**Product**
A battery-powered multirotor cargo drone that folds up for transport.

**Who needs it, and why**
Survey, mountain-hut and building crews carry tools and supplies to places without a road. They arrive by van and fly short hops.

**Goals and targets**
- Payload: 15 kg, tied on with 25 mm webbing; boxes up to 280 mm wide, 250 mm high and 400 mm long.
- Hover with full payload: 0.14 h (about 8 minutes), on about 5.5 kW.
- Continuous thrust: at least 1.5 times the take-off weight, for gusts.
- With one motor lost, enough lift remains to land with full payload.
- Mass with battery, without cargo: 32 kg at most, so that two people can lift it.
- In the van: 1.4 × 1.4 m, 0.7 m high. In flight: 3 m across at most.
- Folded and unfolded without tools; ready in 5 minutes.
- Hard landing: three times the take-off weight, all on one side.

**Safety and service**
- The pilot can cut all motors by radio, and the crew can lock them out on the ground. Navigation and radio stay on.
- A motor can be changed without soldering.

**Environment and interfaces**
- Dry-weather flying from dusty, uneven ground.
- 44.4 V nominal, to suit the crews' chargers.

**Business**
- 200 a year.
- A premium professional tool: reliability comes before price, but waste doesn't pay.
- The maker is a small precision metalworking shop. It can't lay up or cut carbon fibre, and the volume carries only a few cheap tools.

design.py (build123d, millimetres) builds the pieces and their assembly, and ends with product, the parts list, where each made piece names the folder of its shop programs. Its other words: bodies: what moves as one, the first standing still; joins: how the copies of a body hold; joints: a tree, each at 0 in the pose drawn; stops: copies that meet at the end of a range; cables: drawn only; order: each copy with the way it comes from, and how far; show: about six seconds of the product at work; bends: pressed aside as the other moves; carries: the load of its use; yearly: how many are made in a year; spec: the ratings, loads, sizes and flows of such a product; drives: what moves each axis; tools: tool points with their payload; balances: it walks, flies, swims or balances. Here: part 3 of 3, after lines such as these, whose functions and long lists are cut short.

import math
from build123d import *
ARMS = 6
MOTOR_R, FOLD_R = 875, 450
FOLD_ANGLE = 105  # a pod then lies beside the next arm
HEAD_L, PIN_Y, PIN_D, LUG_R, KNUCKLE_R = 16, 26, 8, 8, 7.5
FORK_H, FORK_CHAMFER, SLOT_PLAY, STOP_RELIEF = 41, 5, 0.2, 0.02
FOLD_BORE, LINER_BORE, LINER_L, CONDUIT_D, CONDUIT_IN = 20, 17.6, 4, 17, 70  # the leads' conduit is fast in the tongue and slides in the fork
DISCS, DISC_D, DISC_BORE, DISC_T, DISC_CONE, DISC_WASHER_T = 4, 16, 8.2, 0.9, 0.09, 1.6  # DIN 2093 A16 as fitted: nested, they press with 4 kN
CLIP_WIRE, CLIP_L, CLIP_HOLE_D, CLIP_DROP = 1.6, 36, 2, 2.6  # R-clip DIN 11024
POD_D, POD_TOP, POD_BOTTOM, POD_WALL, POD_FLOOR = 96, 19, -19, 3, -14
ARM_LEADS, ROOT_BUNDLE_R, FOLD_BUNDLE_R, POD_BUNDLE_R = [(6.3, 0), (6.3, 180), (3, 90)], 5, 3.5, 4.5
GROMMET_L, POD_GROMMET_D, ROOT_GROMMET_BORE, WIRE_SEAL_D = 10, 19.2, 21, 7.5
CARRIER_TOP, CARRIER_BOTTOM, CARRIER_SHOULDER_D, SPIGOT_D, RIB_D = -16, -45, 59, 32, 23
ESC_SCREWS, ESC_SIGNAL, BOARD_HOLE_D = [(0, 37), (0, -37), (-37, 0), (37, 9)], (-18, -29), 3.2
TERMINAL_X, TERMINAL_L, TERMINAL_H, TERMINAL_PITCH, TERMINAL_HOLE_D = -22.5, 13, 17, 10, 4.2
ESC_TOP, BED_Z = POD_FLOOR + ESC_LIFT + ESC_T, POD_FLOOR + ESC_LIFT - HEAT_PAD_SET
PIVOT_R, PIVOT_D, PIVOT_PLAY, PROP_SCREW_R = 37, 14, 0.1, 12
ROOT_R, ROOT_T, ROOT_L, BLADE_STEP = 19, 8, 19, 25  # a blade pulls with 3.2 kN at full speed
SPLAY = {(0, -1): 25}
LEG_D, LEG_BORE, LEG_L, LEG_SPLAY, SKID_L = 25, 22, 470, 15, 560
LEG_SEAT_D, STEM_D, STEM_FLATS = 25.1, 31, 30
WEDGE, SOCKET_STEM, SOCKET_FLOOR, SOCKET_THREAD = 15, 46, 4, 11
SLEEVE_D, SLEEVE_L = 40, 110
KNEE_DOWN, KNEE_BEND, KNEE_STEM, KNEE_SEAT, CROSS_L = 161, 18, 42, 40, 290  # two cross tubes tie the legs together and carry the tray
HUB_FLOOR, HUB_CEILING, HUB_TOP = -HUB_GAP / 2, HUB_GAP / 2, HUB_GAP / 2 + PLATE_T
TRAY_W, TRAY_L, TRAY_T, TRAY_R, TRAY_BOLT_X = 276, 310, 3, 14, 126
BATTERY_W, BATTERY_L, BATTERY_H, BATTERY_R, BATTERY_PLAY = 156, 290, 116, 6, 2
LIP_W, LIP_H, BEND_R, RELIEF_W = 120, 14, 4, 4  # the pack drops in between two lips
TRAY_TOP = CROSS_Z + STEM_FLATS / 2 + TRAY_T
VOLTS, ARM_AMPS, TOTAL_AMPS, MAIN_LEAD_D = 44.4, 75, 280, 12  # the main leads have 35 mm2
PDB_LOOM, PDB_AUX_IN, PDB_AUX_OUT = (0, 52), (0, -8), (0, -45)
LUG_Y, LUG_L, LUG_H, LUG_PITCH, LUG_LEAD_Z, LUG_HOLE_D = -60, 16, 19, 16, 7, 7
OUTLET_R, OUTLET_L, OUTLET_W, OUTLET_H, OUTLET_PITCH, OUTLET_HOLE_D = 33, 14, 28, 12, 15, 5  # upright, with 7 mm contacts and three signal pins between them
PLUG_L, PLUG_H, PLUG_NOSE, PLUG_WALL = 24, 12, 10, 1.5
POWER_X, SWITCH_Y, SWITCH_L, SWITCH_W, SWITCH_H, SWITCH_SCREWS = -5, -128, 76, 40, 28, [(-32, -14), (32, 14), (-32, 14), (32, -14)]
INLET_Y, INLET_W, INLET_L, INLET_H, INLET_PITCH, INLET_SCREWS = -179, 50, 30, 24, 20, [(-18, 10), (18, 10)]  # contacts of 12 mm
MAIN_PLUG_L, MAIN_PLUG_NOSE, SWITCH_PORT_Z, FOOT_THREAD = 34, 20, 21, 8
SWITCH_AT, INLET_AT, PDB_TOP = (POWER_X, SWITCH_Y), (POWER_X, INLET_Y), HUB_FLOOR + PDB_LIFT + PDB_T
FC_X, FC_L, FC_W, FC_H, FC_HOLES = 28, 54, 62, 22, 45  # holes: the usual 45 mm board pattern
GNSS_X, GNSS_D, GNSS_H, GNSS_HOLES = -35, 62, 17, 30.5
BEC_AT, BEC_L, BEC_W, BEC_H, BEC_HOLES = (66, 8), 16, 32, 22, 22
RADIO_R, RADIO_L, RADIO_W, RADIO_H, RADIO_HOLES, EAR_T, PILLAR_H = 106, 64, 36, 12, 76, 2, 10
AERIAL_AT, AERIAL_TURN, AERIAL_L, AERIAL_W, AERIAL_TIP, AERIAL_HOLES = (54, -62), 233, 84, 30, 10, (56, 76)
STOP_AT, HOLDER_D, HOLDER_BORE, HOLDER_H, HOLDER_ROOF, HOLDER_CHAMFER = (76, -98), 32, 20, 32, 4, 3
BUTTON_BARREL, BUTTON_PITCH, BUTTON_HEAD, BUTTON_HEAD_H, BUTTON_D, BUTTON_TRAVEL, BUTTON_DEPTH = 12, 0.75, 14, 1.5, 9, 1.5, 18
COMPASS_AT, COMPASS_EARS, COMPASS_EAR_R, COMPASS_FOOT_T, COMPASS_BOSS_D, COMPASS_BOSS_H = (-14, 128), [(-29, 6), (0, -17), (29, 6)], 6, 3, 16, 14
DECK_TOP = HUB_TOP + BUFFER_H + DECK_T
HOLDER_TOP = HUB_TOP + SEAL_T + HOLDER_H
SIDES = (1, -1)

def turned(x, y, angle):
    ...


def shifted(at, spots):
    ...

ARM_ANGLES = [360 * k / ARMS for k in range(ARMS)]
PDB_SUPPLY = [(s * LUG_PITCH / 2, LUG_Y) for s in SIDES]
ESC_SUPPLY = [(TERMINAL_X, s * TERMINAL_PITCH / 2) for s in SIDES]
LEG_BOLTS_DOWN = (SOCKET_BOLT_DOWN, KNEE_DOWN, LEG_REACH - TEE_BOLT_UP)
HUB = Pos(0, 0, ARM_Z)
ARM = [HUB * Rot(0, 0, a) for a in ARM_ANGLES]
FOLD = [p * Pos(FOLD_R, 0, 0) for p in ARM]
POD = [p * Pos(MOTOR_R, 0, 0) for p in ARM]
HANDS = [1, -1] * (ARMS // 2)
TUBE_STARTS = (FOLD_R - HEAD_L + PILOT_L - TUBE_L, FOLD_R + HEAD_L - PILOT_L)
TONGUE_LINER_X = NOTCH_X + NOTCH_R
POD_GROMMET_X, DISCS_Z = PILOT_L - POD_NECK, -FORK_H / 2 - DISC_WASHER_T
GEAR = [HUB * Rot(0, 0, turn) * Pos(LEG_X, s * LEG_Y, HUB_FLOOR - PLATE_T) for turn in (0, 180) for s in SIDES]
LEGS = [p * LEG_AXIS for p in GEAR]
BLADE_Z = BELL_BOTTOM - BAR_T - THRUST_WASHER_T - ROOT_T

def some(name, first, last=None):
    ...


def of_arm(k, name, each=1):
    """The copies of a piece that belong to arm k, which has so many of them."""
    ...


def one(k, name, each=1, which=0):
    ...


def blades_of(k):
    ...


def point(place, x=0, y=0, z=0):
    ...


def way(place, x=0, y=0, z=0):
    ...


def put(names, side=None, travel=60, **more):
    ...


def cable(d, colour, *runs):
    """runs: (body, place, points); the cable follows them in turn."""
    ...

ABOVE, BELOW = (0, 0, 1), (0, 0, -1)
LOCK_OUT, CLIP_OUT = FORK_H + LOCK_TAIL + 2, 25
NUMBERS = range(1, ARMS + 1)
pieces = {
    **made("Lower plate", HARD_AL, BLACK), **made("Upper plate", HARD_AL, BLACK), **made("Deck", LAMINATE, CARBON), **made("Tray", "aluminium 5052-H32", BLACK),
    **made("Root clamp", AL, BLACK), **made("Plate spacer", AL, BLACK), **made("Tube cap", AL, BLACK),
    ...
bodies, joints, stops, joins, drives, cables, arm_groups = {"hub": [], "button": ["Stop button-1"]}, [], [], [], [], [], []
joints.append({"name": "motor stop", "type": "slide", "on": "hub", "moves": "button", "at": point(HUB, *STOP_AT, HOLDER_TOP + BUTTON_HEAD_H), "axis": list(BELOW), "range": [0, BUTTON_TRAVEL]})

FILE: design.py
for k, n in enumerate(NUMBERS):
    fork, tongue, housing, carrier, lid = (one(k, name) for name in ("Fold fork", "Fold tongue", "Pod housing", "Stator carrier", "Pod lid"))
    shaft, bell, ring, magnets, prop_hub = (one(k, name) for name in ("Rotor shaft", "Rotor bell", "Rotor ring", "Motor magnets", "Propeller hub"))
    stator = [one(k, "Motor stator"), one(k, "Motor windings")]
    tubes, caps, cap_screws, bushes, clamps = of_arm(k, "Arm tube", 2), of_arm(k, "Tube cap", 3), of_arm(k, "Cap screw", 12), of_arm(k, "Hinge bush", 2), of_arm(k, "Root clamp", 4)
    outer_rings, inner_rings = of_arm(k, "Bearing outer ring", 2), of_arm(k, "Bearing inner ring", 2)
    liners, grommets, wire_seals = [one(k, "Cable bush"), one(k, "Long cable bush")], [one(k, "Root grommet"), one(k, "Pod grommet")], of_arm(k, "Wire seal", 3)
    lock, clip, discs, inward = one(k, "Lock pin"), one(k, "Lock clip"), of_arm(k, "Disc spring", DISCS), way(ARM[k], -1)
    keys, dowels, esc, on_esc = of_arm(k, "Key screw", 3), of_arm(k, "Root dowel", 2), one(k, "Speed controller"), [one(k, "Supply terminal"), *of_arm(k, "Phase socket", 3)]

    bodies["hub"] += [tubes[0], fork]
    bodies[f"arm {n}"] = [tongue, *bushes, liners[1], grommets[1], *wire_seals, tubes[1], *caps[1:], *cap_screws[4:], *keys[1:], housing, lid, esc, *on_esc, carrier, *stator, *outer_rings,
                          *(c for name, each in (("Lid gasket", 1), ("Lid screw", 4), ("Lamp lens", 1), ("Heat pad", 1), ("Board spacer", 4), ("Board screw", 4), ("Carrier screw", 4), ("Preload spring", 1)) for c in of_arm(k, name, each))]
    bodies[f"lock {n}"], bodies[f"clip {n}"] = [lock], [clip]
    bodies[f"rotor {n}"] = [shaft, bell, ring, magnets, prop_hub, *inner_rings,
                            *(c for name, each in (("Vent screen", 1), ("Shaft retainer", 1), ("Retainer screw", 1), ("Thrust washer", 2), ("Blade shim", 2), ("Wave washer", 2), ("Blade keeper", 1), ("Pivot screw", 2), ("Propeller screw", 4)) for c in of_arm(k, name, each))]

    joints.append({"name": f"lock {n}", "type": "slide", "on": "hub", "moves": f"lock {n}", "at": point(FOLD[k], 0, PIN_Y), "axis": list(ABOVE), "range": [0, LOCK_OUT], "comes_out": True, "after": {f"clip {n}": CLIP_OUT}, "holds_by": "hand"})
    joints.append({"name": f"clip {n}", "type": "slide", "on": f"lock {n}", "moves": f"clip {n}", "at": point(FOLD[k], 0, PIN_Y, -FORK_H / 2 - CLIP_DROP), "axis": inward, "range": [0, CLIP_OUT], "comes_out": True, "holds_by": [clip, lock]})
    # An arm that folds alone comes to lie beside the one before it, whose stowed blades are first turned outward
    joints.append({"name": f"fold {n}", "type": "hinge", "on": "hub", "moves": f"arm {n}", "at": point(FOLD[k], 0, -PIN_Y), "axis": list(BELOW), "range": [0, FOLD_ANGLE],
                   "after": {f"clip {n}": CLIP_OUT, f"lock {n}": LOCK_OUT, f"rotor {(k - 1) % ARMS + 1}": 180}, "holds_by": [fork, bushes[1]]})
    joints.append({"name": f"rotor {n}", "type": "hinge", "on": f"arm {n}", "moves": f"rotor {n}", "at": point(POD[k], z=CARRIER_BOTTOM), "axis": [0, 0, HANDS[k]]})
    stops += [{"joint": f"fold {n}", "at": at, "between": [tongue, fork]} for at in (0, FOLD_ANGLE)] + [{"joint": f"lock {n}", "at": 0, "between": [lock, fork]}]
    drives.append({"joint": f"rotor {n}", "by": [stator[0], magnets], "rated": 4.5, "peak": 9, "speed": 5300 * 6, "brake": False})
    for s, letter, name, shim in zip(SIDES, "ab", blades_of(k), of_arm(k, "Blade shim", 2)):
        swing = [-SPLAY.get((k, s), 0), 180 - SPLAY.get((k, s), 0)]
        bodies[f"blade {n}{letter}"] = [name]
        joints.append({"name": f"blade {n}{letter}", "type": "hinge", "on": f"rotor {n}", "moves": f"blade {n}{letter}", "at": point(POD[k], 0, s * PIVOT_R, BLADE_Z + ROOT_T / 2), "axis": [0, 0, -s], "range": swing, "holds_by": [shim, name]})
        stops += [{"joint": f"blade {n}{letter}", "at": at, "between": [name, prop_hub]} for at in swing]

    joins += [[tubes[0], c, "clamp"] for c in (*clamps, fork, caps[0])] + [[tubes[1], c, "clamp"] for c in (tongue, housing, *caps[1:])]
    joins += [[b, tongue, "press"] for b in bushes] + [[shaft, bell, "press"], [outer_rings[0], carrier, "press"], *([r, shaft, "press"] for r in inner_rings)]
    joins += [[dowels[0], clamps[0], "press"], [dowels[1], clamps[2], "press"], *([c, housing, "press"] for c in (grommets[1], *wire_seals)), *([c, esc, "solder"] for c in on_esc)]
    joins += [[grommets[0], tubes[0], "glue"], [liners[0], fork, "glue"], [liners[1], tongue, "glue"], [one(k, "Retainer screw"), shaft, "glue"]]
    joins += [[stator[0], carrier, "glue"], [magnets, ring, "glue"], [ring, bell, "glue"], [one(k, "Vent screen"), bell, "glue"], [one(k, "Lamp lens"), lid, "glue"], [one(k, "Heat pad"), housing, "glue"]]
    joins += [[one(k, "Arm socket"), "Distribution board-1", "solder"], [one(k, "Arm plug"), one(k, "Arm socket"), "press"]]  # its spring contacts hold a plug

    arm_groups += [
        {"group": f"rotor {n}", "steps": [put(bell), put(one(k, "Vent screen"), ABOVE), put(shaft, ABOVE), put(ring, ABOVE), put(magnets, ABOVE)]},
        {"group": f"fold {n}", "steps": [put(tongue), put(bushes[0], ABOVE, 30), put(bushes[1], BELOW, 30), put(liners[1], inward, 30), put(fork, inward, 40), put(liners[0], inward),
                                       put(one(k, "Hinge pin"), ABOVE), *(put(c, BELOW, 20) for c in (one(k, "Hinge washer"), *discs, one(k, "Hinge nut"))), put(lock, ABOVE), put(clip, inward, CLIP_OUT)]},
        {"group": f"controller {n}", "steps": [put(esc), put(on_esc, ABOVE, 20)]},
        {"group": f"arm {n}", "steps": [
            put(carrier), put(stator, BELOW), put([outer_rings[0], inner_rings[0]], BELOW, 30), put(f"@rotor {n}", BELOW), put(one(k, "Preload spring"), ABOVE, 30), put([outer_rings[1], inner_rings[1]], ABOVE, 30),
            put(one(k, "Shaft retainer"), ABOVE), put(one(k, "Retainer screw"), ABOVE), put(housing, ABOVE), put(of_arm(k, "Carrier screw", 4), ABOVE), put(wire_seals, ABOVE), put(grommets[1], inward, 70),
            put([one(k, "Heat pad"), *of_arm(k, "Board spacer", 4)], ABOVE), put(f"@controller {n}", ABOVE), put(of_arm(k, "Board screw", 4), ABOVE),
            put(tubes[1], inward), put(keys[2], BELOW, 20), put(caps[2], ABOVE), put(cap_screws[8:], ABOVE), put(f"@fold {n}", inward), put(keys[1], BELOW, 20), put(caps[1], ABOVE), put(cap_screws[4:8], ABOVE),
            put(tubes[0], inward), put(keys[0], BELOW, 20), put(caps[0], ABOVE), put(cap_screws[:4], ABOVE), put(grommets[0], inward, 20),  # the leads are threaded on the way and screwed into the terminal
            put(one(k, "Lid gasket"), ABOVE, 20), put(lid, ABOVE, 20), put(of_arm(k, "Lid screw", 4), ABOVE, 20), put(one(k, "Lamp lens"), ABOVE, 20)]},
        {"group": f"propeller {n}", "steps": [put(prop_hub), put(of_arm(k, "Thrust washer", 2), BELOW, 30), put(blades_of(k), BELOW, 40), put(of_arm(k, "Blade shim", 2), BELOW, 30),
                                            put(of_arm(k, "Wave washer", 2), BELOW, 30), put(one(k, "Blade keeper"), BELOW, 30), put(of_arm(k, "Pivot screw", 2), BELOW, 30)]},
    ]


def cross_bolts(k, station):
    """The steps that bolt both legs of side k at their sockets (0), knees (1) or tees (2)."""
    steps = []
    for leg, s in zip((2 * k, 2 * k + 1), SIDES):
        bolt, nut = (one(leg, name, len(LEG_BOLTS_DOWN), station) for name in ("Gear bolt", "Gear nut"))
        steps += [put(bolt, way(GEAR[leg], y=s), 45), put(nut, path=[way(GEAR[leg], y=-20 * s), way(GEAR[leg], x=150)])]
    return steps


gear_groups = [{"group": f"cross {n}", "steps": [put(f"Cross tube-{n}"), put(f"Brace knee-{n}", (1, 0, 0)), put(f"Brace knee-{5 - n}", (-1, 0, 0))]} for n in (1, 2)]
gear_groups.append({"group": "rack", "steps": [put("Tray-1"), put("@cross 1", BELOW), put("@cross 2", BELOW), put(some("Gear bolt", 13, 16), ABOVE), put(some("Gear nut", 13, 16), BELOW, 20)]})
for k in range(2):
    legs, tees, sleeves = (of_arm(k, name, 2) for name in ("Leg", "Skid tee", "Skid sleeve"))
    skid, along = one(k, "Skid"), way(LEGS[2 * k], z=1)
    joins += [[c, skid, "glue"] for c in tees + sleeves]
    gear_groups.append({"group": f"gear {k + 1}", "steps": [
        put(skid), *(put(tee, way(GEAR[2 * k], y=s), SKID_L / 2) for tee, s in zip(tees, SIDES)), *(put(c, (0, -s, 0), SLEEVE_L + 10) for c, s in zip(sleeves, SIDES)), put(legs, along), *cross_bolts(k, 2)]})
gear_groups[-2]["steps"] += [put("@rack", way(LEGS[0], z=1), KNEE_DOWN + STEM_FLATS), *cross_bolts(0, 1)]
joins += [["Main terminal-1", "Distribution board-1", "solder"], *([b, c, "snap"] for b in some("Buffer rubber", 1, 4) for c in ("Upper plate-1", "Deck-1"))]
joins += [["Battery plug-1", "Battery socket-1", "press"]]  # its spring contacts hold it
joins += [[s, c, "tie"] for s in some("Battery strap", 1, 2) for c in ("Battery-1", "Tray-1")]  # each strap is drawn tight and held by its cam buckle

order = [
    *arm_groups, *gear_groups,
    {"group": "board", "steps": [put("Distribution board-1"), put([*some("Arm socket", 1, ARMS), "Main terminal-1"], ABOVE, 20)]},
    {"group": "top", "steps": [
        put("Upper plate-1"), put(some("Buffer rubber", 1, 4), ABOVE, 20), put(some("Radio pillar", 1, 4), ABOVE, 20), put(some("Ceiling screw", 1, 4), BELOW, 20),
        put("Compass-1", ABOVE, 20), put(some("Compass screw", 1, 3), ABOVE, 20), put(some("Compass nut", 1, 3), BELOW, 20),
        put("Holder foot-1", ABOVE, 20), put("Button holder-1", ABOVE, 20), put(some("Holder screw", 1, 2), BELOW, 20), put(["Stop switch-1", "Stop button-1"], ABOVE, 30)]},
    {"group": "deck", "steps": [put("Deck-1"), put(["Flight controller-1", "Satellite receiver-1", "Regulator-1"], ABOVE, 20), put(some("Deck screw", 1, 8), BELOW, 20)]},
    put("Lower plate-1"),
    put([c for k in range(ARMS) for c in of_arm(k, "Root clamp", 4)[:2]], ABOVE), put([one(k, "Root dowel", 2) for k in range(ARMS)], ABOVE, 40),
    put(["Main switch-1", "Battery socket-1", *some("Board pillar", 1, 4)], ABOVE, 40), put(some("Floor screw", 1, 10), BELOW, 20), put("@board", ABOVE, 40), put(some("Pillar screw", 1, 4), ABOVE, 20),
    put(some("Leg socket", 1, 4), BELOW, 20), put(some("Leg screw", 1, 4), ABOVE, 20), put(some("Plate spacer", 1, 14), ABOVE),
    *(put(f"@arm {n}", ABOVE, 120) for n in NUMBERS), put(some("Arm plug", 1, ARMS), ABOVE, PLUG_NOSE + 2),
    put([c for k in range(ARMS) for c in of_arm(k, "Root clamp", 4)[2:]], ABOVE), put([one(k, "Root dowel", 2, 1) for k in range(ARMS)], ABOVE, 20),
    put("@top", ABOVE), put(some("Top washer", 1, 24), ABOVE, 50), put(some("Hub bolt", 1, 26) + some("Leg bolt", 1, 12), ABOVE, 110), put(some("Bottom washer", 1, 26), BELOW, 20), put(some("Hub nut", 1, 26), BELOW, 20),
    put("@deck", ABOVE), put(["Radio-1", "Aerial-1"], ABOVE, 40), put(some("Radio screw", 1, 4), ABOVE, 40),
    put("@gear 1", way(LEGS[0], z=-1), SOCKET_STEM), *cross_bolts(0, 0), put("@gear 2", way(LEGS[2], z=-1), KNEE_DOWN + STEM_FLATS), *cross_bolts(1, 0), *cross_bolts(1, 1),
    put("Battery-1", path=[[0, 0, LIP_H + 1], [0, -360, 0]]), put(some("Battery strap", 1, 2), in_place="threaded"),
    *(step for k, n in enumerate(NUMBERS) for step in (put(f"@propeller {n}", BELOW, 30), put(of_arm(k, "Propeller screw", 4), BELOW, 40))),
    put("Battery plug-1", (0, -1, 0), 30),
]

# Supply rails
#   44.4 V, 146 A in hover, 280 A at rated thrust and 760 A for 10 s: battery, battery plug, main switch (pre-charge, electronic fuse, current sensor), 35 mm2 leads, distribution board
#   44.4 V, 75 A to each arm and 150 A for 30 s: 100 A fuse, arm socket and plug, two 8 AWG leads, terminal, speed controller (limit 150 A, trip 183 A, thermistor), three phase pins, windings
#   44.4 V, 3 A unswitched: main switch, fuse on the distribution board, regulator
#   5 V, 5 A: regulator, flight controller, and from its ports the radio and the satellite receiver, whose own port feeds the compass
#   12 V and 3.3 V in each pod: converters on the speed controller, for its gate drivers, controller and lamps
# Signals
#   flight controller, loom, distribution board, arm plug, signal cable (throttle, telemetry, ground), speed controller; the motors have no brake or encoder
#   stop button and the radio's stop output to the main switch's two enable inputs: either cuts all six drives, only the radio starts them, and the avionics stay on
TWIST_R, INNER_TURNS, OUTER_TURNS = 9, 2.75, 4.25


def twist(start, end, turns, clock, first, last):
    """Loose turns in a tube, which open from the radius first and close to last; they are the slack for the fold and the plug."""
    steps = round(8 * turns)
    radii = [r + (TWIST_R - r) * math.sin(math.pi / 16 * min(q, 8, steps - q)) for q in range(steps + 1) for r in [first if 2 * q < steps else last]]
    return [(start + (end - start) * q / steps, *turned(r, 0, clock + 45 * q)) for q, r in enumerate(radii)]


def straight(start, radius, clock):
    """Through a grommet."""
    return [(start + x, *turned(radius, 0, clock)) for x in (-1, 0, GROMMET_L, GROMMET_L + 1)]


PLUG_BACK, PLUG_Z, CONDUIT_X = OUTLET_R - OUTLET_L / 2 + PLUG_L, PDB_TOP + OUTLET_H + PLUG_H / 2, -LUG_R - CONDUIT_IN
LEAD_ENDS = [  # colour, the place across the plug and the way to the speed controller
    *((colour, s * OUTLET_PITCH / 2, [(x - TERMINAL_L / 2, y, 0), (x + TERMINAL_L / 3, y, 0)]) for colour, s, (x, y) in zip(("red", "black"), SIDES, ESC_SUPPLY)),
    ("grey", 0, [(-38.5, -1.5, 6), (-33.5, -8, 10), (-29.5, -17, 12.5), (-24, -24.5, 10.5), (-19.5, -28.3, 4.5), (*ESC_SIGNAL, ESC_TOP + 6)]),
]
for k, n in enumerate(NUMBERS):
    for (d, clock), (colour, y, end) in zip(ARM_LEADS, LEAD_ENDS):
        upright = clock + 360 * INNER_TURNS  # the power leads cross the fold one above the other
        beside = turned(FOLD_BUNDLE_R, 0, upright)
        cables.append(cable(d, colour, ("hub", ARM[k], [(PLUG_BACK, y, PLUG_Z), (PLUG_BACK + 1, y, PLUG_Z), *straight(TUBE_STARTS[0], ROOT_BUNDLE_R, clock),
                                                        *twist(105, FOLD_R + CONDUIT_X - 10, INNER_TURNS, clock, ROOT_BUNDLE_R, FOLD_BUNDLE_R)]),
                            ("hub", FOLD[k], [(CONDUIT_X, *beside), (-LUG_R, *beside)]),
                            (f"arm {n}", FOLD[k], [(TONGUE_LINER_X, *beside), (HEAD_L, *beside), *twist(32, 352, OUTER_TURNS, upright, FOLD_BUNDLE_R, POD_BUNDLE_R)]),
                            (f"arm {n}", POD[k], [*straight(POD_GROMMET_X, POD_BUNDLE_R, clock), *end])))
    # A springy nylon conduit of 14 mm bore carries the three leads across the fold, and pushes them back into the inner tube as the arm is opened
    cables.append(cable(CONDUIT_D, "black", ("hub", FOLD[k], [(CONDUIT_X, 0, 0), (-LUG_R, 0, 0)]), (f"arm {n}", FOLD[k], [(TONGUE_LINER_X, 0, 0), (HEAD_L, 0, 0)])))
LEAD_Z, PORT_Z, SWITCH_Z = HUB_FLOOR + INLET_H / 2, DECK_TOP + 10, HUB_FLOOR + SWITCH_PORT_Z
for s, colour, (lug_x, _) in zip(SIDES, ("red", "black"), PDB_SUPPLY):
    x, mouth, low, inside = POWER_X + s * INLET_PITCH / 2, INLET_Y - INLET_L / 2 - MAIN_PLUG_L, TRAY_TOP + 75, SWITCH_Y + SWITCH_W / 2
    bight = [(x, *shifted((mouth - 10, (low + LEAD_Z) / 2), [turned((LEAD_Z - low) / 2, 0, a)])[0]) for a in range(270, 89, -20)]
    cables += [cable(MAIN_LEAD_D, colour, ("hub", HUB, [(x, 2 - BATTERY_L / 2, low), (x, mouth, low), *bight, (x, mouth, LEAD_Z)])),
               cable(MAIN_LEAD_D, colour, ("hub", HUB, [(x, INLET_Y + INLET_L / 2, LEAD_Z), (x, SWITCH_Y - SWITCH_W / 2, LEAD_Z)])),
               cable(MAIN_LEAD_D, colour, ("hub", HUB, [(POWER_X + lug_x, inside + y, LEAD_Z) for y in (0, 1)] + [(lug_x, LUG_Y + y, PDB_TOP + LUG_LEAD_Z) for y in (-LUG_L / 2, 1 - LUG_L / 2, LUG_L / 3)]))]
cables += [cable(d, "black", ("hub", HUB, points)) for d, points in (
    (4, [(0, SWITCH_Y + SWITCH_W / 2 - 3, SWITCH_Z), (0, -107, SWITCH_Z), (-1, -92, 2), (-3, -74, 11.5), (-5.5, -55, 15), (-5, -35, 16), (-3, -22, 14), (-1, -12, 6.5), (*PDB_AUX_IN, PDB_TOP + 7)]),  # unswitched feed and current signal
    (3, [(*PDB_AUX_OUT, PDB_TOP + 7), (1, -46, 8), (6, -52, 24), (17, -55, 39), (38, -49, 54), (60, -29, 56), (66, -16, 53), (BEC_AT[0], BEC_AT[1] - BEC_W / 2 + 2, DECK_TOP + 12)]),  # to the regulator
    (3, [(BEC_AT[0], BEC_AT[1] + BEC_W / 2 - 2, DECK_TOP + 12), (66, 32, 53), (63, 40, 53), (55, 44, 52), (47, 41, 52), (43.5, 34, 51), (FC_X + 15, FC_W / 2 - 3, PORT_Z)]),  # 5 V
    (4, [(*PDB_LOOM, PDB_TOP + 6), (1, 56, 12), (4, 60, 32), (8, 56, 46), (12, 43, 51), (FC_X - 15, FC_W / 2 - 3, PORT_Z)]),  # loom
    (3, [(GNSS_X, GNSS_D / 2, DECK_TOP + 7), (-31, 44, 51), (-10, 54, 59), (18, 52, 60), (27, 40, 53), (FC_X, FC_W / 2 - 3, PORT_Z)]),  # satellite receiver
    (3, [(COMPASS_AT[0] - 5, COMPASS_AT[1] - 5, HUB_TOP + 8), (-32, 110, 37), (-46, 82, 41), (-52, 52, 47), (*shifted((GNSS_X, 0), [turned(GNSS_D / 2, 0, 115)])[0], DECK_TOP + 7)]),  # compass
    (3, [(*turned(RADIO_R - RADIO_W / 2, 0, ARM_ANGLES[4]), 44), (-34, -62, 47), (-10, -51, 53), (9, -42, 52), (FC_X - 15, 3 - FC_W / 2, PORT_Z)]),  # radio
    (2, [(*turned(RADIO_R - RADIO_W / 2, 16, ARM_ANGLES[4]), 44), (-23, -70, 43), (-17, -59, 37), (-13, -55, 26), (-11, -61, 16), (-10, -75, 11), (-10, -92, 2), (-10, -107, SWITCH_Z), (-10, SWITCH_Y + SWITCH_W / 2 - 3, SWITCH_Z)]),  # radio stop
    (2, [(*turned(RADIO_R - 10, RADIO_L / 2, ARM_ANGLES[4]), 45), (-6, -104, 47), (18, -101, 47), (*shifted(AERIAL_AT, [turned(AERIAL_L * 5 / 12, 0, AERIAL_TURN)])[0], 42)]),  # aerial
    (3, [(*STOP_AT, HOLDER_TOP - BUTTON_DEPTH - 5), (*STOP_AT, HUB_TOP + 5), (71.5, -101.5, 22.5), (62, -110, 19), (52, -118, 14), (45, -124, 3), (38, -127.5, -3), (POWER_X + SWITCH_L / 2 - 3, SWITCH_Y, SWITCH_Z)]),  # stop button
)]

OPEN = {f"blade {k + 1}{letter}": 90 - SPLAY.get((k, s), 0) for k in range(ARMS) for s, letter in zip(SIDES, "ab")}

product = {
    "name": "Heavy-lift folding cargo hexacopter",
    "yearly": 200,
    "pieces": pieces,
    "bodies": bodies,
    "joins": joins,
    "joints": joints,
    "stops": stops,
    "drives": drives,
    "tools": [{"on": "Tray-1", "at": point(HUB, z=TRAY_TOP - TRAY_T), "payload_kg": 15}],
    "carries": [{"on": ["Tray-1"], "newtons": 150}],
    "balances": True,
    "bends": [[f"Lock clip-{n}", f"Lock pin-{n}"] for n in NUMBERS],
    "cables": cables,
    "order": order,
    "show": [
        {"move": OPEN, "seconds": 0.8},
        {"move": {f"rotor {n}": 1440 for n in NUMBERS}, "seconds": 2.8, "steady": True},
        {"move": dict.fromkeys(OPEN, 0), "seconds": 0.7},
        {"move": {f"clip {n}": CLIP_OUT for n in NUMBERS}, "seconds": 0.3},
        {"move": {f"lock {n}": LOCK_OUT for n in NUMBERS}, "seconds": 0.4},
        {"move": {f"fold {n}": FOLD_ANGLE for n in NUMBERS}, "seconds": 1.3},
    ],
    "spec": {
        "grams": 30600,  # an estimate with all leads and the 7.4 kg battery
        "volts": VOLTS, "watts": 6500, "run_hours": 0.14,  # in hover with full cargo
        "loads": [{"on": "Pod housing-1", "newtons": 226, "way": list(ABOVE), "at": point(POD[0], z=POD_BOTTOM)}],  # a rotor's full thrust
    },
}
